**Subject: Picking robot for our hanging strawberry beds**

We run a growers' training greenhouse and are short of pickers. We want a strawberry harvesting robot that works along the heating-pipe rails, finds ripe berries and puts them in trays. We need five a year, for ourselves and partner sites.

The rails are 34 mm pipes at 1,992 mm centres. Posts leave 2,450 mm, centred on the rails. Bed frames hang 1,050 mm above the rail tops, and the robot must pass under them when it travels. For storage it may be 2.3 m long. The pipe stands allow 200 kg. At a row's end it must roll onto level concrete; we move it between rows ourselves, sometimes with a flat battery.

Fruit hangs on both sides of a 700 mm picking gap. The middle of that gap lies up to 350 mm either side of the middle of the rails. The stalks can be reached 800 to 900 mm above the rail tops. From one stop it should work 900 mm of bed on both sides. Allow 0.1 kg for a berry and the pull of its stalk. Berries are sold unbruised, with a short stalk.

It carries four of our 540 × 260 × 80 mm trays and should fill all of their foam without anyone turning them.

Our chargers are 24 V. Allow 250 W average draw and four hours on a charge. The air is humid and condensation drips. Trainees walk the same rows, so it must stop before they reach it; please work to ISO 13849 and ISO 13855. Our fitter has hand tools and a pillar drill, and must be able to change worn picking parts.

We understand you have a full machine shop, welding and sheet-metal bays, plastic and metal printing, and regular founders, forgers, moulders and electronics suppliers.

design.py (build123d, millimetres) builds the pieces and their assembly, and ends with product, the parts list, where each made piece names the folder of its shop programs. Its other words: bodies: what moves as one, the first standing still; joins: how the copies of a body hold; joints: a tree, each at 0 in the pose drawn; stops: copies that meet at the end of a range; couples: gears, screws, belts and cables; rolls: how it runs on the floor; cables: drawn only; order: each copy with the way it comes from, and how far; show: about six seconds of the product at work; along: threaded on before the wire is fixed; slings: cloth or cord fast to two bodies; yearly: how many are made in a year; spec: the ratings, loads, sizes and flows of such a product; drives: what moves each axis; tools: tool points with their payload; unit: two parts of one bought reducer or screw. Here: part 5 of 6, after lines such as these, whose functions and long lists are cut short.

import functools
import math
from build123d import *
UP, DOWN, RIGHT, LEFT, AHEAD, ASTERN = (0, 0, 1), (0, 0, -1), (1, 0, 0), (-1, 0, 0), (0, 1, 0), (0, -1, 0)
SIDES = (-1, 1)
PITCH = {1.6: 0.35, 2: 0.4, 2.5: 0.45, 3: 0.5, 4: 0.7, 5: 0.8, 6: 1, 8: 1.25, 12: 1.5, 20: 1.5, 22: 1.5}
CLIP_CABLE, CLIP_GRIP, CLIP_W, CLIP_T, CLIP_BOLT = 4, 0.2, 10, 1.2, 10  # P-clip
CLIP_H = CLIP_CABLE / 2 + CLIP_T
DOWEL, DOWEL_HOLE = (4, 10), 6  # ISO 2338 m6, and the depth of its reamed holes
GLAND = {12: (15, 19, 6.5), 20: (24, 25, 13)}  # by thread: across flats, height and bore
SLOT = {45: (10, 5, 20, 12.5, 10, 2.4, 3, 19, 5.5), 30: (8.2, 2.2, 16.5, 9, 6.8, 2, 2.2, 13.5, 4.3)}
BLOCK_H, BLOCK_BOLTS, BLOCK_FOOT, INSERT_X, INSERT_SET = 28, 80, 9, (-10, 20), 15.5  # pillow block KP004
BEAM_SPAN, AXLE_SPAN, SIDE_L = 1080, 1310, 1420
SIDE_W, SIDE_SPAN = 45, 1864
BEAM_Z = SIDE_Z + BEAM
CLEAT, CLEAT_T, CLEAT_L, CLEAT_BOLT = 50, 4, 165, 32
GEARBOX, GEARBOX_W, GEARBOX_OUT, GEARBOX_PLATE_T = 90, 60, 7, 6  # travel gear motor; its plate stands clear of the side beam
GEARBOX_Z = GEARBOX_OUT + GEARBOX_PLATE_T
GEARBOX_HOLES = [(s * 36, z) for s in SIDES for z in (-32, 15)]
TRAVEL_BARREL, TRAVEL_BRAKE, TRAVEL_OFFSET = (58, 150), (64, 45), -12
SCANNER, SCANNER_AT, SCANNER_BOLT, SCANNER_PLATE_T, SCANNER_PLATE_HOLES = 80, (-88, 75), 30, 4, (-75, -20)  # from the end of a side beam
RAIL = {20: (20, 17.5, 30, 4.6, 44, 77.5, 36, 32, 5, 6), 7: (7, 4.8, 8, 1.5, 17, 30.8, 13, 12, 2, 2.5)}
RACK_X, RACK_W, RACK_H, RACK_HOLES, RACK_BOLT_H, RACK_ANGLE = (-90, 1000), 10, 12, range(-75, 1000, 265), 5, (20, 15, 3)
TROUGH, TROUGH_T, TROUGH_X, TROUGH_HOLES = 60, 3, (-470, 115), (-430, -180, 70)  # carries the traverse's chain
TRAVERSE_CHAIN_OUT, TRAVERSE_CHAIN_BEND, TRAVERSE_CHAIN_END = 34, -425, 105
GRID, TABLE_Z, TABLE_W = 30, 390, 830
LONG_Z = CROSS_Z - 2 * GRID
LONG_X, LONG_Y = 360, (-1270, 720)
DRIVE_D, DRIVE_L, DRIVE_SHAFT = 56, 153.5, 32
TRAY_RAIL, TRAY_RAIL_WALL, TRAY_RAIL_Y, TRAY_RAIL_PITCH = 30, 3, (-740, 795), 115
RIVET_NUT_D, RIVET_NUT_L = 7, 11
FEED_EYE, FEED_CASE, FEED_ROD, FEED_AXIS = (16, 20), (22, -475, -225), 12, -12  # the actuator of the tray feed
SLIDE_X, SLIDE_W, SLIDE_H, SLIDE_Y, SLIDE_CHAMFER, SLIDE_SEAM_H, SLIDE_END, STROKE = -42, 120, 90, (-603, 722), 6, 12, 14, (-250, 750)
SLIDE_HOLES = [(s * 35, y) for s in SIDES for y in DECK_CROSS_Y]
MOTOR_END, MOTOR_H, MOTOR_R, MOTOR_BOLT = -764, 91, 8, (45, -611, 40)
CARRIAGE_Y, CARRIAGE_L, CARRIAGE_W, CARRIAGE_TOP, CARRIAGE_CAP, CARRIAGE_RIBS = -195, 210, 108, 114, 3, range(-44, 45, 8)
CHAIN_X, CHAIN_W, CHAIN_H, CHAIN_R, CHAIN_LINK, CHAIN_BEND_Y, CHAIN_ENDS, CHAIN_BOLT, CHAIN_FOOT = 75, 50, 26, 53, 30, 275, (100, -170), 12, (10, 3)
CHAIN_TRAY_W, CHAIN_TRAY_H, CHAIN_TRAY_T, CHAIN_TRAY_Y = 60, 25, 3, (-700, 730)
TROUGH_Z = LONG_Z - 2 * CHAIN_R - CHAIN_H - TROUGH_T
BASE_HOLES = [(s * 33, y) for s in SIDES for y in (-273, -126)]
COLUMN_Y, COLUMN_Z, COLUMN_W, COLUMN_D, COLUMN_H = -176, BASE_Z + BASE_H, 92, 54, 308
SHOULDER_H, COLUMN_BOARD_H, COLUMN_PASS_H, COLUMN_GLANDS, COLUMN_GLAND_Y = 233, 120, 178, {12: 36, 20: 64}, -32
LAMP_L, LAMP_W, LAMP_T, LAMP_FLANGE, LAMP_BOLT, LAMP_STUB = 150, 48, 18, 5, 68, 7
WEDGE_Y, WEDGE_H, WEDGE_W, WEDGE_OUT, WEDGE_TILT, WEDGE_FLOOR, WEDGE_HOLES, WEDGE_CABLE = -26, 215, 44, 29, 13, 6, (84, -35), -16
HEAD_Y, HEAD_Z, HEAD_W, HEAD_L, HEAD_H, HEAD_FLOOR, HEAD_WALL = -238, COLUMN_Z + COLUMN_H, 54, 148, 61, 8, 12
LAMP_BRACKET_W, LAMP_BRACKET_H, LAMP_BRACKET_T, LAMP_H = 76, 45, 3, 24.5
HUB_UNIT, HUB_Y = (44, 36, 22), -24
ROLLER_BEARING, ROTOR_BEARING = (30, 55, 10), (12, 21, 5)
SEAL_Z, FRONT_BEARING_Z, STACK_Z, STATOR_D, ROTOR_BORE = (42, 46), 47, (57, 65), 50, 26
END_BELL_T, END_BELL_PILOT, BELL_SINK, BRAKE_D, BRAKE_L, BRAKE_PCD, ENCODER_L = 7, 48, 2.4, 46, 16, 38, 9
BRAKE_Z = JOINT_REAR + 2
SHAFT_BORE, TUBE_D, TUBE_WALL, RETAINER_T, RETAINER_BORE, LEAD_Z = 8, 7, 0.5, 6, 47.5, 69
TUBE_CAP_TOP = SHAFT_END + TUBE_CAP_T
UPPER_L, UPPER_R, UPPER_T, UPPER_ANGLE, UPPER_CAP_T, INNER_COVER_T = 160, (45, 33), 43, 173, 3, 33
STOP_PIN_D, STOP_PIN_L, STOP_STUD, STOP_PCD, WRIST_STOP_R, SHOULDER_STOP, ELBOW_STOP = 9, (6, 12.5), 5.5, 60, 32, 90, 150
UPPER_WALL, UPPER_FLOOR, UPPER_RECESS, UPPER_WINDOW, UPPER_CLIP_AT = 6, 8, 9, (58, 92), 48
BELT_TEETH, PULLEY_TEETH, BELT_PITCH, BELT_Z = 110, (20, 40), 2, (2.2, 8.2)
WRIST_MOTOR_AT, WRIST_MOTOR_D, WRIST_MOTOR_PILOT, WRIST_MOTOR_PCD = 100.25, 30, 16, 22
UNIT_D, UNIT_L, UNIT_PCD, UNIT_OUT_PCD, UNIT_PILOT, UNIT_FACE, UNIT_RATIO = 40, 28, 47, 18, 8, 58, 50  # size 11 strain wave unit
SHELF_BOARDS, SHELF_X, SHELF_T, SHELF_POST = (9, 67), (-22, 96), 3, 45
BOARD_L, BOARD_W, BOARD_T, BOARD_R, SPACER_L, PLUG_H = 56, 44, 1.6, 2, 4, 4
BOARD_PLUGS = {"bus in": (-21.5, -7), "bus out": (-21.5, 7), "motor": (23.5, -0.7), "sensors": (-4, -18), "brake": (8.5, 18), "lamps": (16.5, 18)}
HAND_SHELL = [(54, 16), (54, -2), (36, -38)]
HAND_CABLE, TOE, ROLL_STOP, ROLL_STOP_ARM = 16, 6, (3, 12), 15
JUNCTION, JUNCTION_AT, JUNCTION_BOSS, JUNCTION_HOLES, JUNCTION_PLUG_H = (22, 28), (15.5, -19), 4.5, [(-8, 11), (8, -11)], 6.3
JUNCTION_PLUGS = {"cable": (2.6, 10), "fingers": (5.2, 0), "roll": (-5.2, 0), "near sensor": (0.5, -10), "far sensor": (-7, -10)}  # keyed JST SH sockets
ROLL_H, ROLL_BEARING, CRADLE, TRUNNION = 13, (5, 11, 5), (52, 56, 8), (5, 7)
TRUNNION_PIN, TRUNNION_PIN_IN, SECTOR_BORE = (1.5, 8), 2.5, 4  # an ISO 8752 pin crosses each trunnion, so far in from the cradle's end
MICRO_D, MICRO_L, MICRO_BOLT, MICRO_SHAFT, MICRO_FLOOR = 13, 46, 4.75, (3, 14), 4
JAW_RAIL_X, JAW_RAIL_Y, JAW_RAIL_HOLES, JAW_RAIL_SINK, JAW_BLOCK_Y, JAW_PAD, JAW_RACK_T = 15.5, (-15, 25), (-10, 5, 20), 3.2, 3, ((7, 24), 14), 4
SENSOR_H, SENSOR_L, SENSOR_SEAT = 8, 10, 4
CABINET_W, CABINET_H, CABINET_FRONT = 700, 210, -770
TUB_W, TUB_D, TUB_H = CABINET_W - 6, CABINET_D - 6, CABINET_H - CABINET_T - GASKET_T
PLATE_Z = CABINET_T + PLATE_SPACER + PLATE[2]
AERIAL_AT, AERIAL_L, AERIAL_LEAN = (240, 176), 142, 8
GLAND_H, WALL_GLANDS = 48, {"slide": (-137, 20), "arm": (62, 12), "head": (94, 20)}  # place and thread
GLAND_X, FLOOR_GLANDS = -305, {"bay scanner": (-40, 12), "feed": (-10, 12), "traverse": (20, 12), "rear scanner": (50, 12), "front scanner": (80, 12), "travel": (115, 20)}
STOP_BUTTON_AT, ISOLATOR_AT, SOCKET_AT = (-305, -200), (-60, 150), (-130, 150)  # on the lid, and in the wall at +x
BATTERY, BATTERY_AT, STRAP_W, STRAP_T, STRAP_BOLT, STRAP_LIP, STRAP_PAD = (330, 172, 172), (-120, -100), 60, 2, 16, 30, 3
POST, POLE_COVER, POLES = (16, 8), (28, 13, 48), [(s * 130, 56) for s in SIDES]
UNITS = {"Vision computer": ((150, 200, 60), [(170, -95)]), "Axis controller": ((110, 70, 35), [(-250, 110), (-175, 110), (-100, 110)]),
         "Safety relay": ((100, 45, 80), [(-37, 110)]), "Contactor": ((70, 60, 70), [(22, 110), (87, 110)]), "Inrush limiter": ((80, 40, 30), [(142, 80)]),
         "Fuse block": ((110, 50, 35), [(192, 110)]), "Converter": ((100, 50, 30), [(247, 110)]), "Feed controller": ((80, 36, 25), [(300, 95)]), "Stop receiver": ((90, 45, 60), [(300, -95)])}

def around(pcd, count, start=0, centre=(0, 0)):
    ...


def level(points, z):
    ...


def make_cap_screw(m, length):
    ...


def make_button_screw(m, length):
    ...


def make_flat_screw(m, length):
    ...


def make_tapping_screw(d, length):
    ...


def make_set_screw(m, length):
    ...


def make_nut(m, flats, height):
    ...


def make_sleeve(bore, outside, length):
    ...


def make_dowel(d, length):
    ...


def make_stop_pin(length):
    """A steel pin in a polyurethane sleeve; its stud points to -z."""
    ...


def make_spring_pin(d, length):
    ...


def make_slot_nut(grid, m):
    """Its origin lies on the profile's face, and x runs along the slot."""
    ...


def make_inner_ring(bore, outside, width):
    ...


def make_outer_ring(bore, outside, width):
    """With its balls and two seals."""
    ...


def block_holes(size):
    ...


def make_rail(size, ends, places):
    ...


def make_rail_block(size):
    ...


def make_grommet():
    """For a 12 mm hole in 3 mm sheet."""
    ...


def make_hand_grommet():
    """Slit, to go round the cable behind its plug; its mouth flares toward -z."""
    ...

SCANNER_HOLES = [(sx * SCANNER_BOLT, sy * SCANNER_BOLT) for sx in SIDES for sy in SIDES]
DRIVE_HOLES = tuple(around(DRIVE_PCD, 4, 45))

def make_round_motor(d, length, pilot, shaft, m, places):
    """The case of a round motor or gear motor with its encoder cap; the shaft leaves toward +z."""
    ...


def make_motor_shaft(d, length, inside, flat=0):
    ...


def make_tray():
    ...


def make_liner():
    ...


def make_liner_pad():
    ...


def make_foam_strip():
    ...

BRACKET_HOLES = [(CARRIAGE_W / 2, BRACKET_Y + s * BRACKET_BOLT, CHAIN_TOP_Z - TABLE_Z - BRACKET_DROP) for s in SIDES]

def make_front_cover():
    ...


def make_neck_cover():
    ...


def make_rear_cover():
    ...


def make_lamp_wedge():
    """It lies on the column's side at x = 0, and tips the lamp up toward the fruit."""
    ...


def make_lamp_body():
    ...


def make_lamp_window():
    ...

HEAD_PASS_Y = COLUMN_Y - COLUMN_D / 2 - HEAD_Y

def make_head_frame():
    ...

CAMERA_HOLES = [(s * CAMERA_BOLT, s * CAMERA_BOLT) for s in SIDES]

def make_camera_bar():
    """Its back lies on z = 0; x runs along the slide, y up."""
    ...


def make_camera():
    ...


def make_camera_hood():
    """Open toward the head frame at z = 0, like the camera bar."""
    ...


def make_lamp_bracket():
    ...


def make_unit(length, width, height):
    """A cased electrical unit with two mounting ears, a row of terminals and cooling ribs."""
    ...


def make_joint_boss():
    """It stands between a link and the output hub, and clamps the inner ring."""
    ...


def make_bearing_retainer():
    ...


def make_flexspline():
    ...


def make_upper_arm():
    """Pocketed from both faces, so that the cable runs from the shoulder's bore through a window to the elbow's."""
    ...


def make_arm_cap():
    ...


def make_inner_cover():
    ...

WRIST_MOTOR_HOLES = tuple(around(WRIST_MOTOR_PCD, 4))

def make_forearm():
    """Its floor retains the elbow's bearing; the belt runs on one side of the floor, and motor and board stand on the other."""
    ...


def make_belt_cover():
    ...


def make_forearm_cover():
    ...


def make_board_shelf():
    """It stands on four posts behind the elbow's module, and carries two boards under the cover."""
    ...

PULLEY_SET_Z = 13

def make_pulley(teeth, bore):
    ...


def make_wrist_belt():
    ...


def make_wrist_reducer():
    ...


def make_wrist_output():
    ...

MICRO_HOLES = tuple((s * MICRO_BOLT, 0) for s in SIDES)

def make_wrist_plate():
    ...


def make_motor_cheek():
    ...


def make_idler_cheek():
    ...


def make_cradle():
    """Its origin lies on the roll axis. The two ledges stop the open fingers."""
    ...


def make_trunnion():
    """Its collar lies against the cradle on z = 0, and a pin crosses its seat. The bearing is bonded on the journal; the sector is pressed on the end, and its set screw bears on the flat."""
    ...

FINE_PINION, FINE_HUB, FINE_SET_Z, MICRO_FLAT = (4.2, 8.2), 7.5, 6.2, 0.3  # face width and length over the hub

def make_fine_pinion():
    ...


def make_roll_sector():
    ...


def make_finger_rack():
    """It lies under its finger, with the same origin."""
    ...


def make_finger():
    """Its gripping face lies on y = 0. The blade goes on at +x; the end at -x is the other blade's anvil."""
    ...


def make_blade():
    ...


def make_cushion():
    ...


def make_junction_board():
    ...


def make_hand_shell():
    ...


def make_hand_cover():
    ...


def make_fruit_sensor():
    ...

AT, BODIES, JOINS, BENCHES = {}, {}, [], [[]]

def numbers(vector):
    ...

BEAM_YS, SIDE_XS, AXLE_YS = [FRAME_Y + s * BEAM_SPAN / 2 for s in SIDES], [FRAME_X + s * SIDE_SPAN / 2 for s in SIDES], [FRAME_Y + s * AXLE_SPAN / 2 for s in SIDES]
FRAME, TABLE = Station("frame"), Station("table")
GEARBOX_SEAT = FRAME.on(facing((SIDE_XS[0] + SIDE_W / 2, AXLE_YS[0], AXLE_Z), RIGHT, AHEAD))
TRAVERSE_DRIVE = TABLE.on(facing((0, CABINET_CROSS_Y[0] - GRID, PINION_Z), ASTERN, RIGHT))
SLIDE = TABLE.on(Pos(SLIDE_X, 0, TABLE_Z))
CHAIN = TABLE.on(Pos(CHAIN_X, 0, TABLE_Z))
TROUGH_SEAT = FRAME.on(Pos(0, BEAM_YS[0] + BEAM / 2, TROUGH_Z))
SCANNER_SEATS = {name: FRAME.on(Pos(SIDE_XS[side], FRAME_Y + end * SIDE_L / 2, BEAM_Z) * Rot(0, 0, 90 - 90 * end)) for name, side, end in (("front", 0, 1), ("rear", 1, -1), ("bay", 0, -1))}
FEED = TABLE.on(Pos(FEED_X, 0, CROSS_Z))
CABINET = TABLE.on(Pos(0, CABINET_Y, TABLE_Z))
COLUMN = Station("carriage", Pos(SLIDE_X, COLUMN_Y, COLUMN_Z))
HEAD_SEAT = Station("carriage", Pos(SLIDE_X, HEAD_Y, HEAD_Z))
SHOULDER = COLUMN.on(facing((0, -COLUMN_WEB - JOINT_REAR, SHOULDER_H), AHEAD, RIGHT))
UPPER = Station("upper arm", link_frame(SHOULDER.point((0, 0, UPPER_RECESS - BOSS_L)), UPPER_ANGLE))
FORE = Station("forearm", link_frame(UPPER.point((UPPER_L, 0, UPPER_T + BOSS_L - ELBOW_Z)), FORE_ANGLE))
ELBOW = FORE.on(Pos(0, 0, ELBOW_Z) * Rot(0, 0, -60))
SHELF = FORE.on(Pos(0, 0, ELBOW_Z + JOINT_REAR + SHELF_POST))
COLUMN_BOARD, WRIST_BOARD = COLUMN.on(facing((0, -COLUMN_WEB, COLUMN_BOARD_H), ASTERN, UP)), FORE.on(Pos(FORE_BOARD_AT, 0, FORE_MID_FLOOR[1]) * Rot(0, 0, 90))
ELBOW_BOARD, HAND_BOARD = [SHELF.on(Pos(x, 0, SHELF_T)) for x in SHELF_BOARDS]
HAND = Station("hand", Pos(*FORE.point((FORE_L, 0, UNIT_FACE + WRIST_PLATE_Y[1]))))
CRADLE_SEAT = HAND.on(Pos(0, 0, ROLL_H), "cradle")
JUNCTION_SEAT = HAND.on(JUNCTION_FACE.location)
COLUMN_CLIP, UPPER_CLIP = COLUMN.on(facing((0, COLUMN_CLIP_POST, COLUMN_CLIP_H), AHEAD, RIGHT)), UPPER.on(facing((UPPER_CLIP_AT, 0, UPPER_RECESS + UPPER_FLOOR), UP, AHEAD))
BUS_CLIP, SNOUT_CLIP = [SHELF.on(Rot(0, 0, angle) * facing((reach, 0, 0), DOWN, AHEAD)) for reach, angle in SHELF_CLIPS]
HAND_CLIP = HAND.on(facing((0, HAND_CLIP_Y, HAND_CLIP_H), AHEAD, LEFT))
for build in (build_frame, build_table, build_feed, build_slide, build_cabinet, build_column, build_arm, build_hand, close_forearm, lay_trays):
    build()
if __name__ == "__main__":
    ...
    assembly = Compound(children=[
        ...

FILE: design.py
        *[at * make_flexspline() for at in AT["Flexspline"]],  # Flexspline
        *[at * make_outer_ring(*ROLLER_BEARING) for at in AT["Roller bearing outer ring"]],  # Roller bearing outer ring
        *[at * make_inner_ring(*ROLLER_BEARING) for at in AT["Roller bearing inner ring"]],  # Roller bearing inner ring
        *[at * make_bearing_retainer() for at in AT["Bearing retainer"]],  # Bearing retainer
        *[at * make_stop_pin(STOP_PIN_L[0]) for at in AT["Stop pin"]],  # Stop pin
        *[at * make_stop_pin(STOP_PIN_L[1]) for at in AT["Long stop pin"]],  # Long stop pin
        *[at * make_front_cover() for at in AT["Front cover"]],  # Front cover
        *[at * make_neck_cover() for at in AT["Neck cover"]],  # Neck cover
        *[at * make_rear_cover() for at in AT["Rear cover"]],  # Rear cover
        *[at * make_lamp_wedge() for at in AT["Lamp wedge"]],  # Lamp wedge
        *[at * make_lamp_body() for at in AT["Lamp body"]],  # Lamp body
        *[at * make_lamp_window() for at in AT["Lamp window"]],  # Lamp window
        *[at * make_head_frame() for at in AT["Head frame"]],  # Head frame
        *[at * make_unit(*HUB_UNIT) for at in AT["Camera hub"]],  # Camera hub
        *[at * make_camera_bar() for at in AT["Camera bar"]],  # Camera bar
        *[at * make_camera() for at in AT["Camera"]],  # Camera
        *[at * make_camera_hood() for at in AT["Camera hood"]],  # Camera hood
        *[at * make_lamp_bracket() for at in AT["Lamp bracket"]],  # Lamp bracket
        *[at * make_grommet() for at in AT["Grommet"]],  # Grommet
        *[at * make_joint_boss() for at in AT["Joint boss"]],  # Joint boss
        *[at * make_forearm() for at in AT["Forearm"]],  # Forearm
        *[at * make_round_motor(WRIST_MOTOR_D, 62, WRIST_MOTOR_PILOT, 4, 3, WRIST_MOTOR_HOLES) for at in AT["Wrist motor"]],  # Wrist motor
        *[at * make_motor_shaft(4, 18, 11.9, 0.3) for at in AT["Wrist motor shaft"]],  # Wrist motor shaft
        *[at * make_pulley(PULLEY_TEETH[0], 4) for at in AT["Motor pulley"]],  # Motor pulley
        *[at * make_wrist_reducer() for at in AT["Wrist reducer"]],  # Wrist reducer
        *[at * make_motor_shaft(6, 22, 19.9, 0.5) for at in AT["Wrist input"]],  # Wrist input
        *[at * make_wrist_output() for at in AT["Wrist output"]],  # Wrist output
        *[at * make_pulley(PULLEY_TEETH[1], 6) for at in AT["Reducer pulley"]],  # Reducer pulley
        *[at * make_wrist_belt() for at in AT["Wrist belt"]],  # Wrist belt
        *[at * make_sleeve(3.2, 6, SHELF_POST) for at in AT["Shelf post"]],  # Shelf post
        *[at * make_board_shelf() for at in AT["Board shelf"]],  # Board shelf
        *[at * make_belt_cover() for at in AT["Belt cover"]],  # Belt cover
        *[at * make_upper_arm() for at in AT["Upper arm"]],  # Upper arm
        *[at * make_inner_cover() for at in AT["Inner cover"]],  # Inner cover
        *[at * make_arm_cap() for at in AT["Arm cap"]],  # Arm cap
        *[at * make_wrist_plate() for at in AT["Wrist plate"]],  # Wrist plate
        *[at * make_cradle() for at in AT["Cradle"]],  # Cradle
        *[at * make_trunnion() for at in AT["Trunnion"]],  # Trunnion
        *[at * make_spring_pin(*TRUNNION_PIN) for at in AT["Trunnion pin"]],  # Trunnion pin
        *[at * make_round_motor(MICRO_D, MICRO_L, 4, MICRO_SHAFT[0], 1.6, MICRO_HOLES) for at in AT["Micro motor"]],  # Micro motor
        *[at * make_motor_shaft(*MICRO_SHAFT, 5.1, MICRO_FLAT) for at in AT["Micro shaft"]],  # Micro shaft
        *[at * make_fine_pinion() for at in AT["Fine pinion"]],  # Fine pinion
        *[at * make_rail(7, JAW_RAIL_Y, JAW_RAIL_HOLES) for at in AT["Finger rail"]],  # Finger rail
        *[at * make_rail_block(7) for at in AT["Finger block"]],  # Finger block
        *[at * make_finger_rack() for at in AT["Finger rack"]],  # Finger rack
        *[at * make_finger() for at in AT["Finger"]],  # Finger
        *[at * make_cushion() for at in AT["Cushion"]],  # Cushion
        *[at * make_blade() for at in AT["Blade"]],  # Blade
        *[at * make_idler_cheek() for at in AT["Idler cheek"]],  # Idler cheek
        *[at * make_dowel(*ROLL_STOP) for at in AT["Roll stop"]],  # Roll stop
        *[at * make_outer_ring(*ROLL_BEARING) for at in AT["Roll bearing outer ring"]],  # Roll bearing outer ring
        *[at * make_inner_ring(*ROLL_BEARING) for at in AT["Roll bearing inner ring"]],  # Roll bearing inner ring
        *[at * make_motor_cheek() for at in AT["Motor cheek"]],  # Motor cheek
        *[at * make_roll_sector() for at in AT["Roll sector"]],  # Roll sector
        *[at * make_hand_shell() for at in AT["Hand shell"]],  # Hand shell
        *[at * make_hand_cover() for at in AT["Hand cover"]],  # Hand cover
        *[at * make_fruit_sensor() for at in AT["Fruit sensor"]],  # Fruit sensor
        *[at * make_nut(6, 10, 3) for at in AT["Sensor nut"]],  # Sensor nut
        *[at * make_junction_board() for at in AT["Junction board"]],  # Junction board
        *[at * make_hand_grommet() for at in AT["Hand grommet"]],  # Hand grommet
        *[at * make_forearm_cover() for at in AT["Forearm cover"]],  # Forearm cover
        *[at * make_tray() for at in AT["Tray"]],  # Tray
        *[at * make_liner() for at in AT["Liner"]],  # Liner
        *[at * make_foam_strip() for at in AT["Foam strip"]],  # Foam strip
        *[at * make_liner_pad() for at in AT["Liner pad"]],  # Liner pad
        *[at * make_button_screw(2.5, 8) for at in AT["Button screw M2.5x8, thread lock"]],  # Button screw M2.5x8, thread lock
        *[at * make_button_screw(3, 6) for at in AT["Button screw M3x6, nylon patch"]],  # Button screw M3x6, nylon patch
        *[at * make_button_screw(3, 8) for at in AT["Button screw M3x8, nylon patch"]],  # Button screw M3x8, nylon patch
        *[at * make_button_screw(3, 10) for at in AT["Button screw M3x10, nylon patch"]],  # Button screw M3x10, nylon patch
        *[at * make_button_screw(4, 6) for at in AT["Button screw M4x6, nylon patch"]],  # Button screw M4x6, nylon patch
        *[at * make_button_screw(4, 8) for at in AT["Button screw M4x8, nylon patch"]],  # Button screw M4x8, nylon patch
        *[at * make_button_screw(4, 10) for at in AT["Button screw M4x10, nylon patch"]],  # Button screw M4x10, nylon patch
        *[at * make_button_screw(4, 12) for at in AT["Button screw M4x12, nylon patch"]],  # Button screw M4x12, nylon patch
        *[at * make_button_screw(5, 12) for at in AT["Button screw M5x12"]],  # Button screw M5x12
        *[at * make_cap_screw(1.6, 6) for at in AT["Cap screw M1.6x6, thread lock"]],  # Cap screw M1.6x6, thread lock
        *[at * make_cap_screw(2, 4) for at in AT["Cap screw M2x4, thread lock"]],  # Cap screw M2x4, thread lock
        *[at * make_cap_screw(2, 6) for at in AT["Cap screw M2x6, thread lock"]],  # Cap screw M2x6, thread lock
        *[at * make_cap_screw(2, 10) for at in AT["Cap screw M2x10, thread lock"]],  # Cap screw M2x10, thread lock
        *[at * make_cap_screw(2, 12) for at in AT["Cap screw M2x12, thread lock"]],  # Cap screw M2x12, thread lock
        *[at * make_cap_screw(2.5, 10) for at in AT["Cap screw M2.5x10, thread lock"]],  # Cap screw M2.5x10, thread lock
        *[at * make_cap_screw(3, 8) for at in AT["Cap screw M3x8, nylon patch"]],  # Cap screw M3x8, nylon patch
        *[at * make_cap_screw(3, 10) for at in AT["Cap screw M3x10, nylon patch"]],  # Cap screw M3x10, nylon patch
        *[at * make_cap_screw(3, 12) for at in AT["Cap screw M3x12, nylon patch"]],  # Cap screw M3x12, nylon patch
        *[at * make_cap_screw(3, 16) for at in AT["Cap screw M3x16, nylon patch"]],  # Cap screw M3x16, nylon patch
        *[at * make_cap_screw(3, 25) for at in AT["Cap screw M3x25, nylon patch"]],  # Cap screw M3x25, nylon patch
        *[at * make_cap_screw(3, 35) for at in AT["Cap screw M3x35, nylon patch"]],  # Cap screw M3x35, nylon patch
        *[at * make_cap_screw(3, 40) for at in AT["Cap screw M3x40, nylon patch"]],  # Cap screw M3x40, nylon patch
        *[at * make_cap_screw(3, 60) for at in AT["Cap screw M3x60, nylon patch"]],  # Cap screw M3x60, nylon patch
        *[at * make_cap_screw(4, 8) for at in AT["Cap screw M4x8, nylon patch"]],  # Cap screw M4x8, nylon patch
        *[at * make_cap_screw(4, 10) for at in AT["Cap screw M4x10, nylon patch"]],  # Cap screw M4x10, nylon patch
        *[at * make_cap_screw(4, 12) for at in AT["Cap screw M4x12, nylon patch"]],  # Cap screw M4x12, nylon patch
        *[at * make_cap_screw(4, 16) for at in AT["Cap screw M4x16, nylon patch"]],  # Cap screw M4x16, nylon patch
        *[at * make_cap_screw(4, 40) for at in AT["Cap screw M4x40, nylon patch"]],  # Cap screw M4x40, nylon patch
        *[at * make_cap_screw(5, 16) for at in AT["Cap screw M5x16"]],  # Cap screw M5x16
        *[at * make_cap_screw(5, 20) for at in AT["Cap screw M5x20"]],  # Cap screw M5x20
        *[at * make_cap_screw(5, 40) for at in AT["Cap screw M5x40"]],  # Cap screw M5x40
        *[at * make_cap_screw(6, 14) for at in AT["Cap screw M6x14"]],  # Cap screw M6x14
        *[at * make_cap_screw(6, 16) for at in AT["Cap screw M6x16"]],  # Cap screw M6x16
        *[at * make_cap_screw(6, 20) for at in AT["Cap screw M6x20"]],  # Cap screw M6x20
        *[at * make_cap_screw(6, 30) for at in AT["Cap screw M6x30"]],  # Cap screw M6x30
        *[at * make_cap_screw(6, 40) for at in AT["Cap screw M6x40"]],  # Cap screw M6x40
        *[at * make_cap_screw(6, 45) for at in AT["Cap screw M6x45"]],  # Cap screw M6x45
        *[at * make_cap_screw(6, 70) for at in AT["Cap screw M6x70"]],  # Cap screw M6x70
        *[at * make_cap_screw(8, 16) for at in AT["Cap screw M8x16"]],  # Cap screw M8x16
        *[at * make_cap_screw(8, 20) for at in AT["Cap screw M8x20"]],  # Cap screw M8x20
        *[at * make_cap_screw(8, 30) for at in AT["Cap screw M8x30"]],  # Cap screw M8x30
        *[at * make_flat_screw(3, 12) for at in AT["Flat screw M3x12, nylon patch"]],  # Flat screw M3x12, nylon patch
        *[at * make_flat_screw(4, 10) for at in AT["Flat screw M4x10, nylon patch"]],  # Flat screw M4x10, nylon patch
        *[at * make_flat_screw(4, 12) for at in AT["Flat screw M4x12, nylon patch"]],  # Flat screw M4x12, nylon patch
        *[at * make_set_screw(2, 3) for at in AT["Set screw M2x3, thread lock"]],  # Set screw M2x3, thread lock
        *[at * make_set_screw(3, 4) for at in AT["Set screw M3x4, thread lock"]],  # Set screw M3x4, thread lock
        *[at * make_set_screw(5, 5) for at in AT["Set screw M5x5, thread lock"]],  # Set screw M5x5, thread lock
        *[at * make_slot_nut(30, 4) for at in AT["Slot nut 30 M4"]],  # Slot nut 30 M4
        *[at * make_slot_nut(30, 6) for at in AT["Slot nut 30 M6"]],  # Slot nut 30 M6
        *[at * make_slot_nut(45, 4) for at in AT["Slot nut 45 M4"]],  # Slot nut 45 M4
        *[at * make_slot_nut(45, 5) for at in AT["Slot nut 45 M5"]],  # Slot nut 45 M5
        *[at * make_slot_nut(45, 8) for at in AT["Slot nut 45 M8"]],  # Slot nut 45 M8
        *[at * make_tapping_screw(2.2, 6.5) for at in AT["Tapping screw 2.2x6.5"]],  # Tapping screw 2.2x6.5
        *[at * make_tapping_screw(2.9, 13) for at in AT["Tapping screw 2.9x13"]],  # Tapping screw 2.9x13
        *[at * make_tapping_screw(3.5, 9.5) for at in AT["Tapping screw 3.5x9.5"]],  # Tapping screw 3.5x9.5
        *[at * make_tapping_screw(3.5, 13) for at in AT["Tapping screw 3.5x13"]],  # Tapping screw 3.5x13
    ])

ALU, STRONG_ALU, PROFILE, SHEET_ALU, NYLON = "aluminium 6061-T6", "aluminium 7075-T6", "aluminium 6063-T6", "aluminium 5052-H32", "PA12"
BRIGHT, BLACK, WHITE, STEEL = "aluminium", "black anodised", "#e9e8e2 paint", "bright steel"

MADE = {
    (PROFILE, BRIGHT): ["Cross beam", "Side beam", "Long member", "Cross member", "Side rail", "Middle rail", "End stop", "Rack angle", "Chain trough", "Chain tray", "Battery chock", "Corner angle", "Keeper", "Corner cleat"],
    (ALU, BRIGHT): ["Truck", "Chain bracket", "Feed yoke", "Camera bar", "Wrist plate", "Motor cheek", "Idler cheek", "Cradle", "Axle sleeve"],
    (ALU, BLACK): ["Base block", "Column", "Head frame", "Joint housing", "End bell", "Bearing retainer", "Upper arm", "Forearm"],
    (STRONG_ALU, BLACK): ["Joint boss"],
    (STRONG_ALU, BRIGHT): ["Output hub", "Finger"],
    (SHEET_ALU, BRIGHT): ["Wheel guard", "Gearbox plate", "Scanner plate", "Drive plate", "Rail skirt", "Mounting plate", "Battery strap", "Board shelf"],
    (SHEET_ALU, BLACK): ["Lamp bracket", "Base plate"],
    (SHEET_ALU, WHITE): ["Front cover", "Neck cover", "Arm cap"],
    (SHEET_ALU, "#dedfdb paint"): ["Cabinet tub", "Cabinet lid"],
    ("stainless steel 304", "stainless steel"): ["Tray guide", "End guide", "Tray sled", "Axle", "Cable tube"],
    ("stainless steel 303", "stainless steel"): ["Rotor shaft", "Trunnion", "Journal", "Drive journal"],
    ("stainless steel 420", "stainless steel"): ["Blade"],
    ("steel C45", "zinc steel"): ["Traverse pinion"],
    ("brass C360", "brass"): ["Fine pinion", "Roll sector", "Finger rack", "Tube cap"],
    ("acetal (POM)", "white plastic"): ["Tube bush"],
    (NYLON, WHITE): ["Rear cover", "Camera hood", "Inner cover", "Belt cover", "Hand cover"],
    (NYLON, "#d9cdb4 paint"): ["Forearm cover"],
    (NYLON, "black paint"): ["Hand shell", "Lamp wedge", "Pinion guard"],
    ("foam", "black rubber"): ["Cushion"],
    ("FR4", "green"): ["Driver board", "Hand board", "Junction board"],
}


def thread(m, starts, way, length, male=False):
    return [{"male": male, "d": m, "pitch": PITCH[m], "from": numbers(p), "to": numbers(Vector(p) + Vector(way) * length)} for p in starts]


def sold(name, material, finish, grams=None, threads=()):
    return {"bought": name, "material": material, "finish": finish, **({"grams": grams} if grams else {}), **({"threads": list(threads)} if threads else {})}


def fastener(name):
    """The standard's name of a screw or slot nut."""
    kind, word, *size = name.split(",")[0].split()
    if word == "screw":
        return {"bought": {"Cap": "ISO4762", "Button": "ISO7380", "Flat": "ISO10642", "Set": "ISO4026", "Tapping": "TAPPING"}[kind] + " " + size[0], "finish": "zinc steel"}
    (mouth, lip, *_, t), m = SLOT[int(size[0])], int(size[1][1:])
    return sold(f"T-slot nut for profile, slot {round(mouth)}, M{m}", "steel", "zinc steel", threads=thread(m, [(0, 0, -0.6)], DOWN, lip + t - 0.6))


def rail_set(name, label, size, grams):
    top, m, depth = RAIL[size][2], *RAIL[size][8:]
    return {name + " rail": sold(label, "bearing steel", STEEL, grams[0], thread(3, [(y, 0, 0) for y in JAW_RAIL_HOLES], UP, 4) if size == 7 else ()),
            name + " block": sold(label, "bearing steel", STEEL, grams[1], thread(m, level(block_holes(size), top), DOWN, depth))}


def ring_set(name, label, grams=None):
    return {f"{name} {ring} ring": sold(label, "bearing steel", STEEL, grams[k]) if grams else {"bought": label} for k, ring in enumerate(("outer", "inner"))}


def pulley(teeth, bore):
    return sold(f"timing pulley GT2, {teeth} teeth, bore {bore}, for 6 mm belt", "aluminium", BRIGHT, threads=thread(3, [((bore + 9) / 2, 0, PULLEY_SET_Z)], LEFT, 4.5))


PILLOW, LAMP = "pillow block bearing KP004, shaft 20, sealed", "LED lamp 24 V 6 W, white, sealed"
TRAVEL_MOTOR = "hypoid gear motor 24 V 100 W, 60 to 1, 12 N m, keyed hollow shaft 20, with encoder and spring-applied brake with hand release"
TRAVERSE_MOTOR = "planetary gear motor 56 mm, 24 V 45 W, 3.1 N m at 92 rpm, shaft 12 with key, 500 N radial at the key's middle, with multi-turn absolute encoder"
SLIDE_UNIT = "ball screw linear actuator 120 wide, stroke 1000, lead 20, sealed by a stainless strip, with end buffers and servo motor 24 V 200 W with absolute encoder"
FEED_UNIT = "miniature linear actuator 24 V 12 W, stroke 200, 100 N, 45 mm/s, with potentiometer and end switches"
WRIST_MOTOR = "brushless servo motor 30 mm, 24 V 20 W, 0.05 N m, with multi-turn absolute encoder"
MICRO_MOTOR = "planetary gear motor 13 mm, 24 V 3 W, 275 to 1, 0.3 N m, 0.45 N m at peak, with encoder"
ENERGY_CHAIN = "energy chain 50 x 26, R 53, {} long, with end brackets and lids that open"
WAVE_SET, WAVE_UNIT = "strain wave reducer, size 14 cup set with 10 mm input bore, ratio 100, 7.8 N m", "strain wave reducer unit 11, 50 to 1, 3.5 N m, with output bearing and input shaft"
TORQUE_MOTOR, BRAKE, ENCODER = "frameless torque motor 50 x 8, bore 26, 24 V, 0.25 N m, Hall sensors", "spring-applied brake 0.3 N m, 24 V 5 W, D bore 12", "magnetic multi-turn encoder, D bore 12, 3.3 V"
CAM_LATCH, TORQUE_HINGE = "flush swing handle cam latch with its own lock, snap-in, 108 x 30", "torque hinge 56 mm, 3.5 N m, with stop"
BOUGHT = {
    "Gusset": sold("die-cast corner bracket 45 x 90 for slot 10", "aluminium", BRIGHT),
    "Pillow housing": sold(PILLOW, "zinc", "zinc steel", 170), "Pillow insert": sold(PILLOW, "bearing steel", STEEL, 80, thread(5, [(INSERT_SET, 0, -15)], UP, 5)),
    "Wheel": sold("flanged pipe rail wheel 120 / 150 x 55, polyurethane on aluminium, bore 20", "aluminium", "dark grey plastic", 1150),
    "Cross pin": sold("slotted spring pin 6 x 40", "spring steel", "blackened steel"), "Washer M6": {"bought": "ISO7089 M6"}, "Clinch nut": {"bought": "CLINCH M3"},
    "Trunnion pin": sold("slotted spring pin ISO 8752 {} x {}, heavy duty".format(*TRUNNION_PIN), "spring steel", "blackened steel"),
    "Travel motor": sold(TRAVEL_MOTOR, "aluminium", "grey paint", 3570, thread(6, level(GEARBOX_HOLES, 0), UP, 14)), "Travel output": sold(TRAVEL_MOTOR, "steel", STEEL, 230),
    **rail_set("Beam", "profile rail and carriage 20, standard, 1860 long, 17.8 kN", 20, (4110, 300)),
    **rail_set("Finger", "profile rail and carriage miniature 7, long carriage, tapped rail, 40 long, 1.37 kN", 7, (9, 15)),
    "Traverse rack": sold(f"gear rack module 1, {RACK_W} x {RACK_H} x 1090, tapped across", "steel C45", "zinc steel", threads=thread(4, [(x, RACK_W / 2, RACK_BOLT_H) for x in RACK_HOLES], ASTERN, RACK_W)),
    "Scanner": sold("safety laser scanner 24 V 6 W, 270 degrees, 5 m protective field", "aluminium", "yellow paint", 670, thread(5, level(SCANNER_HOLES, 0), DOWN, 10)),
    "Short buffer": sold("rubber buffer 16 x 20, M4 stud", "rubber", "black rubber", 7, thread(4, [(0, 0, 0)], DOWN, 8, True)),
    "Traverse motor": sold(TRAVERSE_MOTOR, "steel", "black paint", 1650, thread(5, level(DRIVE_HOLES, 0), DOWN, 10)),
    "Traverse shaft": sold(TRAVERSE_MOTOR, "steel", STEEL, 47), "Traverse key": sold(TRAVERSE_MOTOR, "steel C45", STEEL, 1.9),
    "Axle key": sold("parallel key DIN6885 A 6 x 6 x 40", "steel C45", STEEL), "Axle spacer": sold("spacer sleeve 20.2 x 28 x 15", "aluminium", BRIGHT),
    "Torque bush": sold("bonded rubber and steel bush 8 x 20 x 10, inner sleeve 16 long", "steel", "zinc steel", 14), "Washer M8": sold("large washer ISO 7093, 8.4 x 24 x 2", "steel", "zinc steel"),
    "Brake spacer": sold("precision spacer sleeve 12.1 x 14 x 5", "aluminium", BRIGHT), "Encoder spacer": sold("precision spacer sleeve 12.1 x 14 x 12", "aluminium", BRIGHT),
    "Cable clip": sold("nylon P-clip 4 mm, 10 wide, M4, black", "PA6", "black plastic", 0.55), "Clip post": sold("spacer sleeve 4.3 x 8 x 28", "aluminium", BRIGHT),
    "Hand grommet": sold("slit grommet for a 16 mm hole in a 2 mm wall, for 4 mm cable", "TPE", "black rubber"),
    "Slide body": sold(SLIDE_UNIT, "aluminium", BRIGHT, 12700, thread(6, level(SLIDE_HOLES, 0), UP, 16)), "Slide strip": sold(SLIDE_UNIT, "stainless steel", "stainless steel", 235),
    "Slider": sold(SLIDE_UNIT, "aluminium", BRIGHT, 1100, [*thread(6, level(BASE_HOLES, CARRIAGE_TOP), DOWN, 15), *thread(4, BRACKET_HOLES, LEFT, 10)]),
    "Feed actuator": sold(FEED_UNIT, "aluminium", "black paint", 260), "Feed rod": sold(FEED_UNIT, "aluminium", BRIGHT, 50),
    "Sled post": sold("spacer sleeve 6.4 x 14 x 50", "aluminium", BRIGHT), "Tray stop": sold("spacer sleeve 6.4 x 20 x 10", "aluminium", BRIGHT), "Shelf post": sold("spacer sleeve 3.2 x 6 x 45", "aluminium", BRIGHT),
    "Cable chain": sold(ENERGY_CHAIN.format(790), "PA6-GF30", "black plastic", 420), "Traverse chain": sold(ENERGY_CHAIN.format(770), "PA6-GF30", "black plastic", 410),
    "Gland M12": sold("cable gland M12 x 1.5 for 3 to 6.5 mm", "PA6", "black plastic", 4, thread(12, [(0, 0, 0)], DOWN, 9, True)), "Gland nut M12": {"bought": "ISO4035 M12x1.5"},
    "Gland M20": sold("cable gland M20 x 1.5 for 5 to 13 mm, with a split seal that passes a plug", "PA6", "black plastic", 9, thread(20, [(0, 0, 0)], DOWN, 9, True)),
    "Gland nut M20": sold("gland lock nut M20 x 1.5", "PA6", "black plastic", threads=thread(20, [(0, 0, 0)], UP, 6)),
    "Dowel": {"bought": "ISO2338 {}x{}".format(*DOWEL)}, "Roll stop": {"bought": "ISO2338 {}x{}".format(*ROLL_STOP)},
    **{name: sold(f"stop pin 9 x {length}, steel in a polyurethane sleeve, M4 stud", "steel", "black plastic", threads=thread(4, [(0, 0, 0)], DOWN, STOP_STUD, True))
       for name, length in zip(("Stop pin", "Long stop pin"), STOP_PIN_L)},
    "Wave spring": {**sold("bearing preload wave spring, overlap type, clings in a 21 mm bore, free height 2.1, 35 N at 1.2", "spring steel", STEEL), "flexible": True},
    "Rivet nut": sold("blind rivet nut M5, flush head", "steel", "zinc steel", threads=thread(5, [(0, 0, TRAY_RAIL_WALL)], UP, RIVET_NUT_L - TRAY_RAIL_WALL)),
    "Tube plug": sold("ribbed plug for square tube 30 x 3", "HDPE", "light grey plastic"),
    "Strap pad": sold("self-adhesive foam pad 60 x 25 x 4, EPDM", "foam", "black rubber", 1),
    "Grommet": sold("snap-in grommet for a 12 mm hole", "TPE", "black rubber"),
    "Board spacer": sold("spacer sleeve 2.7 x 5 x 4", "brass", "brass"), "Plate spacer": sold("spacer sleeve 6.4 x 14 x 8", "aluminium", BRIGHT),
    "Lamp body": sold(LAMP, "aluminium", "#d5d7da paint", 90), "Lamp window": sold(LAMP, "PC", "#ffffff plastic", 15),
    "Camera": sold("colour camera 29 mm, USB 5 V 2 W, with 6 mm lens", "aluminium", "black paint", 85, thread(3, level(CAMERA_HOLES, 0), UP, 6)),
    "Camera hub": sold("four-port USB hub 24 V 12 W with lamp switch", "aluminium", "black paint", 45),
    "Lip seal": sold("rotary shaft seal 12 x 21 x 4, NBR", "rubber NBR", "black rubber", 2),
    **ring_set("Rotor bearing", "BEARING 6801"), **ring_set("Roll bearing", "BEARING 685"), **ring_set("Roller bearing", "crossed roller bearing 30 x 55 x 10, sealed, 8.36 kN", (71, 49)),
    "Stator": sold(TORQUE_MOTOR, "steel", "copper", 83), "Rotor": sold(TORQUE_MOTOR, "steel", "grey steel", 32.5),
    "Brake": sold(BRAKE, "steel", "zinc steel", 140), "Brake disc": sold(BRAKE, "steel", "grey steel", 15),
    "Encoder": sold(ENCODER, "PA6-GF30", "black plastic", 18), "Encoder ring": sold(ENCODER, "steel", "grey steel", 8),
    "Circular spline": sold(WAVE_SET, "cast iron", "grey steel", 45), "Flexspline": sold(WAVE_SET, "alloy steel", STEEL, 18), "Wave generator": sold(WAVE_SET, "bearing steel", STEEL, 27),
    "Wrist motor": sold(WRIST_MOTOR, "steel", "black paint", 150, thread(3, level(WRIST_MOTOR_HOLES, 0), DOWN, 6)), "Wrist motor shaft": sold(WRIST_MOTOR, "steel", STEEL, 3),
    "Motor pulley": pulley(PULLEY_TEETH[0], 4), "Reducer pulley": pulley(PULLEY_TEETH[1], 6),
    "Wrist belt": sold(f"timing belt GT2, {BELT_TEETH} teeth, 6 wide", "rubber", "black rubber", 2),
    "Wrist reducer": sold(WAVE_UNIT, "aluminium", "black paint", 105), "Wrist input": sold(WAVE_UNIT, "steel", STEEL, 10),
    "Wrist output": sold(WAVE_UNIT, "steel", STEEL, 35, thread(3, level(around(UNIT_OUT_PCD, 6), UNIT_FACE), DOWN, 8)),
    "Micro motor": sold(MICRO_MOTOR, "steel", "grey steel", 32, thread(1.6, level(MICRO_HOLES, 0), DOWN, 3.2)), "Micro shaft": sold(MICRO_MOTOR, "steel", STEEL, 1),
    "Fruit sensor": sold("reflective light sensor M6, 3.3 V, with lead and plug", "stainless steel", "stainless steel", 3, thread(6, [(0, 0, 0)], DOWN, SENSOR_L, True)), "Sensor nut": {"bought": "ISO4035 M6"},
    "Battery": sold("LiFePO4 battery 25.6 V 50 Ah with protection circuit and thermistor", "ABS", "black plastic", 11500),
    "Pole clamp": sold("insulated battery post clamp", "brass", "black plastic", 45), "Fuse clamp": sold("insulated battery post clamp with main fuse 58 V 50 A", "brass", "red plastic", 80),
    "Vision computer": sold("fanless computer 12 V 60 W with radio and CAN", "aluminium", "dark grey paint", 2200),
    "Axis controller": sold("axis controller 24 V 12 A, 30 A peak, CAN, with brake output and quick-stop input", "aluminium", "dark grey paint", 300),
    "Feed controller": sold("actuator controller 24 V 2 A, CAN, with potentiometer and quick-stop inputs", "PC", "dark grey plastic", 60),
    "Safety relay": sold("configurable safety relay 24 V, PL e, six two-channel inputs, monitored manual reset, contactor feedback, instant and 0.3 s delayed outputs", "PC", "yellow plastic", 240),
    "Contactor": sold("DC contactor 24 V 60 A, with mirror contact and coil suppressor", "PA6", "grey plastic", 400),
    "Inrush limiter": sold("DC inrush limiter 24 V 60 A, a 4.7 ohm precharge resistor that is bridged once the load is charged", "aluminium", BRIGHT, 120),
    "Stop receiver": sold("safety radio receiver 24 V 2 W, 920 MHz, PL d, with two stop contacts and a reset contact, sold with its pocket transmitter", "PC", "yellow plastic", 200),
    "Fuse block": sold("blade fuse block 32 V, two buses of five ways, with return bar and signal terminals", "PC", "black plastic", 180),
    "Converter": sold("DC converter 24 V to 12 V, 100 W", "aluminium", BRIGHT, 250),
    "Stop button": sold("latching mushroom stop button for a 22 mm hole, two NC contacts", "PA6", "red plastic", 60, thread(22, [(0, 0, 0)], DOWN, 12, True)),
    "Isolator": sold("battery isolator switch 22 mm, 32 V 100 A", "PA6", "black plastic", 90, thread(22, [(0, 0, 0)], DOWN, 12, True)),
    "Switch nut": sold("panel nut M22 x 1.5", "PA6", "black plastic", threads=thread(22, [(0, 0, 0)], UP, 5)),
    "Aerial": sold("rod aerial 920 MHz and 2.4 GHz, two leads, M12 stud", "ABS", "white plastic", 35, thread(12, [(0, 0, 0)], ASTERN, 9, True)),
    "Latch": sold(CAM_LATCH, "zinc", "chrome", 130), "Latch cam": sold(CAM_LATCH, "steel", "zinc steel", 20),
    "Tub leaf": sold(TORQUE_HINGE, "stainless steel", "stainless steel", 45), "Lid leaf": sold(TORQUE_HINGE, "stainless steel", "stainless steel", 40),
    "Charge socket": sold("capped charging socket for a 22 mm hole, two poles 32 V 20 A, and two NC pilot contacts that the plug opens", "PA6", "black plastic", 40, thread(22, [(0, 0, 0)], DOWN, 12, True)),
    "Lid gasket": sold("self-adhesive foam gasket 8 x 3.5, EPDM", "foam", "black rubber", 10),
    "Tray": sold("harvest tray 540 x 260 x 80", "PP", "#12962f plastic", 780),
    "Liner": sold("convoluted foam liner 506 x 226", "foam", "#0c0c0d rubber", 60), "Liner pad": sold("foam pad 506 x 226 x 44", "foam", "#0c0c0d rubber", 137),
    "Foam strip": sold("foam strip 226 x 30 x 14", "foam", "#19191b rubber", 4),
}

# Supply rails; a cable carries its return with it, except the single leads of battery, isolator and contactor
#   Battery: 25.6 V, 50 A through the main fuse on its post and the isolator to the first bus of the fuse block, whose bar takes every return.
#   First bus: charging socket (20 A fuse), converter (7.5 A), safety relay with scanners, stop receiver and contactor coils (3 A) and head rail (2 A). The converter gives the computer 12 V, 8 A.
#   Drive rail: 25.6 V, 40 A, through both contactors and the inrush limiter in series to the second bus: travel (15 A fuse), traverse (7.5 A), slide (20 A), tray feed (2 A) and arm bus (5 A).
#   The limiter holds the closing current to 5.4 A.
# Stop circuit, two channels (ISO 13849 category 3)
#   The stop button, the stop on the worker's radio transmitter, any of the three scanners, or a plug in the charging socket trips the safety relay.
#   Its instant outputs make the controllers, and the arm by way of the computer, brake to rest under power; the slide takes 0.04 s and 10 mm.
#   After 0.3 s each delayed output opens its own contactor, whatever the computer does, and the brakes of travel, shoulder and elbow close.
#   The relay never re-arms by itself: the worker presses and releases the transmitter's reset outside the field, and both mirror contacts must then show open contactors.
#   The bay scanner watches the floor inside the frame, under beams and table. The field of the other two reaches 2 m beyond the space that frame, table and arm sweep
#   (x = -770 to 1450, y = -1280 to 800). ISO 13855: 0.4 s at 1600 mm/s, 1144 of reach over a plane 139 high, 100 of scanner tolerance and 80 of travel make 1964 mm.
# Drivers and leads
#   Travel motor (6 A, 12 A peak) with brake, traverse motor (3 A), slide motor (11 A, 29 A peak), each with its encoder: one axis controller and one hybrid cable each.
#   Tray feed actuator (0.5 A) with its potentiometer: the feed controller. The leads of travel motor and scanners run in the traverse chain, and are tied along the beams.
#   Arm bus (25.6 V and CAN): through the cable chain to the column board, through shoulder and elbow to the elbow board, then to the wrist board and the hand board.
#   In the joints it is four loose PTFE cores in a braided sleeve. Clips on column, upper arm and shelf share out the twist: 111 degrees each way over 0.24 m, and 163 over 0.28 m.
#   Its contacts are drawn through the joints' tubes, and go into their housings afterwards. Only the computer and the hand board terminate it. Each board makes its own 3.3 V.
#   Column board: shoulder motor (2.5 A peak), its brake and encoder, and the two column lamps. Elbow board: elbow motor, brake and encoder. Wrist board: wrist motor and encoder.
#   Hand board: roll and finger motors, each on a bridge of its own with a current limit, their encoders and both fruit sensors, by the 12 cores of the hand cable.
#   That cable is clipped at both ends. In the hand it plugs into the junction board, as does each motor and sensor.
#   Roll and fingers find their zero against their stops at low current; every other axis of table and arm has an absolute encoder or a potentiometer.
#   Head cable (head rail and USB): through the cable chain to the camera hub, which feeds four cameras and two head lamps.
PLATE_SEAT, LID_SEAT = CABINET.on(Pos(0, 0, PLATE_Z)), CABINET.on(Pos(0, 0, CABINET_H), "lid")


def via(station, point, way):
    return [station.body, station.point(point), station.way(Vector(way).normalized())]


def cable(d, *points, finish="black rubber"):
    return {"d": d, "finish": finish, "through": list(points)}


def terminal(name, way, x=0, copy=0):
    (length, _, height), places = UNITS[name]
    return via(PLATE_SEAT, (places[copy][0] + x, places[copy][1] + length / 2 - 8.5, height), way)


def pole(k, offset, way):
    return via(PLATE_SEAT, Vector(*BATTERY_AT, BATTERY[2] + POLE_COVER[1] / 2) + POLES[k] + offset, way)


def link(a, b, finish="red rubber", d=4, rise=55):
    """A wire that arches from one terminal in the cabinet to another."""
    across = Vector(*b[1]) - Vector(*a[1])
    crown = [(a[1][0] + b[1][0]) / 2, (a[1][1] + b[1][1]) / 2, max(a[1][2], b[1][2]) + rise]
    return cable(d, a, ["table", numbers(crown), numbers(Vector(across.X, across.Y).normalized())], b, finish=finish)


def wall_gland(name):
    (x, m), y = WALL_GLANDS[name], TUB_D / 2
    return [via(CABINET, (x, y - 14, GLAND_H), AHEAD), via(CABINET, (x, y + GLAND[m][1], GLAND_H), AHEAD)]


def through_wall(name, start):
    return [start, via(CABINET, ((WALL_GLANDS[name][0] + start[1][0]) / 2, 175, 125), AHEAD), *wall_gland(name)]


def through_floor(name, start):
    y, m = FLOOR_GLANDS[name]
    return [start, via(CABINET, (min(start[1][0] - 27, -240), (y + 156) / 2, 145), (-1, -0.55, 0)), via(CABINET, (GLAND_X, y, 50), DOWN), via(CABINET, (GLAND_X, y, -GLAND[m][1]), DOWN)]


def through_chain(name, x):
    """From a gland of the cabinet along the tray and round the chain to the column's gland of the same size."""
    low, rider, m = CHAIN_TRAY_T + CHAIN_H / 2, CHAIN.on(body="carriage"), WALL_GLANDS[name][1]
    height = COLUMN_GLANDS[m]
    return [via(CHAIN, (x, CHAIN_TRAY_Y[0] + 40, 7), AHEAD), via(CHAIN, (x, CHAIN_ENDS[0] - 70, 7), AHEAD), via(CHAIN, (x, CHAIN_ENDS[0], low), AHEAD), via(CHAIN, (x, CHAIN_BEND_Y, low), AHEAD),
            via(CHAIN, (x, CHAIN_BEND_Y + CHAIN_R, low + CHAIN_R), UP), via(CHAIN, (x, CHAIN_BEND_Y, low + 2 * CHAIN_R), ASTERN), via(rider, (x, CHAIN_ENDS[1], low + 2 * CHAIN_R), ASTERN),
            via(rider, (x, COLUMN_Y + COLUMN_GLAND_Y, COLUMN_Z - TABLE_Z + height - 30), UP), via(COLUMN, (COLUMN_W / 2 + GLAND[m][1], COLUMN_GLAND_Y, height), LEFT), via(COLUMN, (COLUMN_W / 2 - 10, COLUMN_GLAND_Y, height), LEFT)]


def to_frame(name, start, lane):
    """From a gland in the cabinet's floor, over the rack and round the traverse chain."""
    y, low, top = TROUGH_SEAT.point()[1] + TRAVERSE_CHAIN_OUT + lane, TROUGH_Z + TROUGH_T + CHAIN_H / 2, LONG_Z - CHAIN_H / 2
    return [*through_floor(name, start), via(TABLE, (GLAND_X + 36, y - 32, top + 24), (0.15, 1, -0.7)), via(TABLE, (GLAND_X - 5, y, top + 2), LEFT), via(TABLE, (CHAIN_FOOT[0] - LONG_X, y, top), LEFT),
            via(FRAME, (TRAVERSE_CHAIN_BEND, y, top), LEFT), via(FRAME, (TRAVERSE_CHAIN_BEND - CHAIN_R, y, low + CHAIN_R), DOWN), via(FRAME, (TRAVERSE_CHAIN_BEND, y, low), RIGHT), via(FRAME, (TROUGH_X[1] + 5, y, low), RIGHT)]


def under_beam(lane, d, end):
    """From the traverse chain's fixed end back along the rear beam's underside."""
    y, z = BEAM_YS[0] + lane, BEAM_Z - d / 2 - 0.5
    return [via(FRAME, (TROUGH_X[1] + 45, y + 35, z - 5), ASTERN), via(FRAME, (TROUGH_X[1] + 5, y, z), LEFT), via(FRAME, (end, y, z), LEFT)]


def into_scanner(seat):
    """Along the side beam's inner face and round its end."""
    flank, z = SIDE_W / 2 + 3.5, -20
    return [via(seat, (flank, -5, z), AHEAD), via(seat, (-10, SCANNER_AT[1], z), LEFT), via(seat, (SCANNER_AT[0] + SCANNER / 2, SCANNER_AT[1], z), LEFT)]


def plug(board, name, way):
    return via(board, (*BOARD_PLUGS[name], SPACER_L + BOARD_T + PLUG_H), way)


def through_clip(seat, sense):
    return [via(seat, (0, s * sense * CLIP_W / 2, CLIP_H), (0, sense, 0)) for s in SIDES]


def junction(name, way=UP):
    return via(JUNCTION_SEAT, (*JUNCTION_PLUGS[name], BOARD_T + JUNCTION_PLUG_H), way)


def to_sensor(side):
    rear = HAND_SHELL[0][0] - SENSOR_L
    return [via(HAND, (side * (rear - 4.5), -4, -14), (0, 0.3, 1)), via(HAND, (side * (rear - 4.5), 0, SENSOR_H - 4.5), UP), via(HAND, (side * rear, 0, SENSOR_H), (side, 0, 0))]


HUB_TOP = lambda x, way: via(HEAD_SEAT, (x, HUB_Y + HUB_UNIT[0] / 2 - 8.5, HEAD_FLOOR + HUB_UNIT[2]), way)
CHAIN_LANE, PANEL_BACK = 8, TUB_W / 2 - 45
CABLES = [
    cable(6, pole(1, (POLE_COVER[2] - POLE_COVER[0] / 2, 0), RIGHT), via(CABINET, (PANEL_BACK, *ISOLATOR_AT), RIGHT), finish="red rubber"),
    cable(6, via(CABINET, (PANEL_BACK, ISOLATOR_AT[0] + 7, ISOLATOR_AT[1]), LEFT), via(CABINET, (240, 20, 140), AHEAD), terminal("Fuse block", DOWN, 16), finish="red rubber"),
    cable(6, pole(0, (0, POLE_COVER[0] / 2), AHEAD), via(CABINET, (-190, 20, 185), (1, 0.6, 0)), via(CABINET, (100, 110, 150), (1, 0.4, -0.3)), terminal("Fuse block", DOWN, 8)),
    link(terminal("Fuse block", UP, -16), terminal("Contactor", DOWN, -12), d=6, rise=75), link(terminal("Contactor", UP, 6), terminal("Contactor", DOWN, -12, 1), d=6, rise=24),
    link(terminal("Contactor", UP, -2, 1), terminal("Inrush limiter", DOWN, -6), d=6, rise=28), link(terminal("Inrush limiter", UP, 6), terminal("Fuse block", DOWN, -12), d=6, rise=30),
    link(terminal("Fuse block", UP), terminal("Converter", DOWN, -12), rise=25), link(terminal("Converter", UP, 12), terminal("Vision computer", DOWN, 80)), link(terminal("Fuse block", UP, -8), terminal("Safety relay", DOWN)),
    *[link(terminal("Safety relay", UP, 8 + 3 * k), terminal("Contactor", DOWN, 20, k), "blue rubber", 3, 40) for k in range(2)],  # coil and mirror contact
    link(terminal("Stop receiver", UP, -10), terminal("Safety relay", DOWN, 17), "yellow rubber", 4, 80),  # supply, both stop contacts and reset
    cable(3, terminal("Stop receiver", UP, -16), via(CABINET, (270, 20, 115), (-0.2, 1, 0.5)), via(CABINET, (AERIAL_AT[0] + 3, TUB_D / 2 - 9, AERIAL_AT[1]), AHEAD)),
    cable(4, via(CABINET, (PANEL_BACK, SOCKET_AT[0], SOCKET_AT[1] + 6), LEFT), via(CABINET, (120, 20, 165), (-1, 1, 0)), terminal("Safety relay", DOWN, -4), finish="yellow rubber"),  # the pilot contacts
    *[link(terminal("Fuse block", UP, 2 + 2 * k), terminal("Axis controller", DOWN, 22, k), d=5, rise=90 - 6 * k) for k in range(3)],
    link(terminal("Fuse block", UP, 12), terminal("Vision computer", DOWN, 40), d=3), link(terminal("Vision computer", UP, -20), terminal("Fuse block", DOWN, -4), "grey rubber", 3),
    cable(6, via(CABINET, (PANEL_BACK, *SOCKET_AT), LEFT), via(CABINET, (215, -40, 120), AHEAD), via(CABINET, (195, 90, 120), AHEAD), terminal("Fuse block", DOWN, 20)),
    link(terminal("Fuse block", UP, 14), terminal("Feed controller", DOWN, -8), d=3), link(terminal("Vision computer", UP, 70), terminal("Feed controller", DOWN), "grey rubber", 3),
    *[link(terminal("Safety relay", UP, -16 + 2 * k), terminal(name, DOWN, x, copy), "blue rubber", 3, 40)
      for k, (name, x, copy) in enumerate([*[("Axis controller", 12, n) for n in range(3)], ("Feed controller", 4, 0), ("Vision computer", -60, 0)])],
    *[link(terminal("Vision computer", UP, -85 + 6 * k), terminal("Axis controller", DOWN, -22, k), "grey rubber", 3) for k in range(3)],
    cable(4, via(LID_SEAT, (*STOP_BUTTON_AT, -45), DOWN), via(CABINET, (-315, -100, 130), AHEAD), via(CABINET, (-230, 40, 150), RIGHT), terminal("Safety relay", DOWN, -10), finish="yellow rubber"),
    cable(3, terminal("Vision computer", UP, 60), via(CABINET, (AERIAL_AT[0], TUB_D / 2 - 9, AERIAL_AT[1]), AHEAD)),
    cable(9, *to_frame("travel", terminal("Axis controller", UP, 0, 0), 4), *under_beam(0, 9, -450), via(FRAME, (-502, -870, 178), (-0.4, 1, -0.1)), via(FRAME, (-558, -770, 158), (-0.1, 1, -0.2)),
          via(FRAME, (-548, -730, 120), (0.5, 0, -1)), via(GEARBOX_SEAT, (GEARBOX / 2 + TRAVEL_BARREL[1] + TRAVEL_BRAKE[1], TRAVEL_OFFSET, GEARBOX_Z + GEARBOX_W / 2), LEFT)),
    cable(6, *to_frame("front scanner", terminal("Safety relay", UP, 4), -6), *under_beam(12, 6, -475), via(FRAME, (-511, -872, 183), (-0.3, 1, -0.1)),
          via(SCANNER_SEATS["front"], (SIDE_W / 2 + 3.5, 330 - SIDE_L, -20), AHEAD), via(SCANNER_SEATS["front"], (SIDE_W / 2 + 3.5, -350, -20), AHEAD),
          via(SCANNER_SEATS["front"], (SIDE_W / 2 + CLEAT + 5, -215, -8), AHEAD), *into_scanner(SCANNER_SEATS["front"])),
    cable(6, *to_frame("rear scanner", terminal("Safety relay", UP, 14), 14), via(FRAME, (300, BEAM_YS[0] + 12, BEAM_Z - 3.5), RIGHT), via(FRAME, (SIDE_XS[1] - 70, BEAM_YS[0] + 12, BEAM_Z - 3.5), RIGHT),
          via(SCANNER_SEATS["rear"], (SIDE_W / 2 + 3.5, -130, -20), AHEAD), *into_scanner(SCANNER_SEATS["rear"])),
    cable(6, *to_frame("bay scanner", terminal("Safety relay", UP, -2), -14), *under_beam(-12, 6, -460), via(SCANNER_SEATS["bay"], (SCANNER_AT[0], -110, -8), AHEAD),
          via(SCANNER_SEATS["bay"], (SCANNER_AT[0], SCANNER_AT[1] - SCANNER / 2, -20), AHEAD)),
    cable(6, *through_floor("traverse", terminal("Axis controller", UP, 0, 1)), via(TABLE, (-200, -900, 340), (0.5, 1, 0)), via(TABLE, (-50, -684, 325), RIGHT), via(TRAVERSE_DRIVE, (0, 0, -DRIVE_L), UP)),
    cable(5, *through_floor("feed", terminal("Feed controller", UP, 10)), via(TABLE, (-170, -900, 350), (0.5, 1, 0)), via(FEED, (-40, -640, FEED_AXIS), (0.5, 1, 0)), via(FEED, (1.5 * FEED_CASE[0], FEED_CASE[1], FEED_AXIS), AHEAD)),
    cable(11, terminal("Axis controller", (0, 1, 0.5), -10, 2), *wall_gland("slide"), via(SLIDE, (-SLIDE_W / 2, MOTOR_END + 52, GLAND_H), RIGHT)),
    cable(5, *through_wall("arm", terminal("Fuse block", UP, -20)), *through_chain("arm", -CHAIN_LANE), via(COLUMN, (8, -28, 66), UP), plug(COLUMN_BOARD, "bus in", RIGHT)),
    cable(5.5, *through_wall("head", terminal("Vision computer", UP, -40)), *through_chain("head", CHAIN_LANE), via(COLUMN, (16, -42, 100), UP), via(COLUMN, (37, -40, 200), UP), via(COLUMN, (37, -36, 255), UP),
          via(COLUMN, (0, -COLUMN_D / 2, COLUMN_H - 10), UP), via(HEAD_SEAT, (0, HEAD_PASS_Y, 24), UP), via(HEAD_SEAT, (0, 12, 50), ASTERN), HUB_TOP(0, DOWN)),
    cable(4, plug(COLUMN_BOARD, "bus out", (1, 0, 1)), via(COLUMN, (-7, -34, COLUMN_BOARD_H + 14), UP), via(COLUMN, (-2, -8, COLUMN_PASS_H - 2), AHEAD), via(COLUMN, (0, 16, COLUMN_PASS_H - 2), AHEAD),
          *through_clip(COLUMN_CLIP, -1), via(SHOULDER, (0, 13, TUBE_CAP_TOP + 12.5), ASTERN), via(SHOULDER, (0, 0, TUBE_CAP_TOP - 0.5), DOWN), via(SHOULDER, (0, 0, 20), DOWN),
          via(UPPER, (0, 0, UPPER_RECESS + UPPER_FLOOR), UP), via(UPPER, (14, 0, UPPER_RECESS + UPPER_FLOOR + 14), RIGHT), *through_clip(UPPER_CLIP, -1), via(UPPER, (UPPER_L - 15, 0, 20), RIGHT),
          via(UPPER, (UPPER_L, 0, UPPER_T - UPPER_FLOOR), UP), via(UPPER, (UPPER_L, 0, UPPER_T + 30), UP), via(ELBOW, (0, 0, TUBE_CAP_TOP - 0.2), UP), *through_clip(BUS_CLIP, 1),
          via(BUS_CLIP, (0, 22, -12), DOWN), via(BUS_CLIP, (-1, 9.5, -25), (-0.1, -1, 0)), plug(ELBOW_BOARD, "bus in", DOWN)),
    cable(3, plug(COLUMN_BOARD, "motor", RIGHT), via(SHOULDER, (0, STATOR_D / 2 - 2, LEAD_Z), ASTERN)),
    cable(3, plug(COLUMN_BOARD, "sensors", RIGHT), via(COLUMN, (4, -4, COLUMN_PASS_H + 3), AHEAD), via(SHOULDER, (0, BRAKE_D / 2, BRAKE_Z + BRAKE_L), ASTERN)),
    cable(2, plug(COLUMN_BOARD, "brake", (1, 0, 1)), via(COLUMN, (-10, -26, COLUMN_BOARD_H + 38), UP), via(COLUMN, (0, -4, COLUMN_PASS_H + 4), AHEAD), via(SHOULDER, (0, BRAKE_D / 2, BRAKE_Z + BRAKE_L - 5), ASTERN)),
    *[cable(3, plug(COLUMN_BOARD, "lamps", (1, -s, 0.5)), via(COLUMN, (s * (COLUMN_W / 2 - 8), WEDGE_Y, WEDGE_H + WEDGE_CABLE), (s, 0, 0)),
            via(COLUMN, (s * (COLUMN_W / 2 + WEDGE_FLOOR), WEDGE_Y, WEDGE_H + WEDGE_CABLE + 1), (s, 0, 0.3)),
            via(COLUMN, (s * (COLUMN_W / 2 + WEDGE_OUT - LAMP_STUB), WEDGE_Y, WEDGE_H - 2), (s, 0, 0.5))) for s in SIDES],
    *[cable(3, HUB_TOP(s * 4, UP), via(HEAD_SEAT, (s * 2, 0, HEAD_H + 2), UP), via(HEAD_SEAT, (s * (LAMP_BRACKET_W / 2 - LAMP_STUB), 0, HEAD_H + LAMP_H), (s, 0, 0))) for s in SIDES],
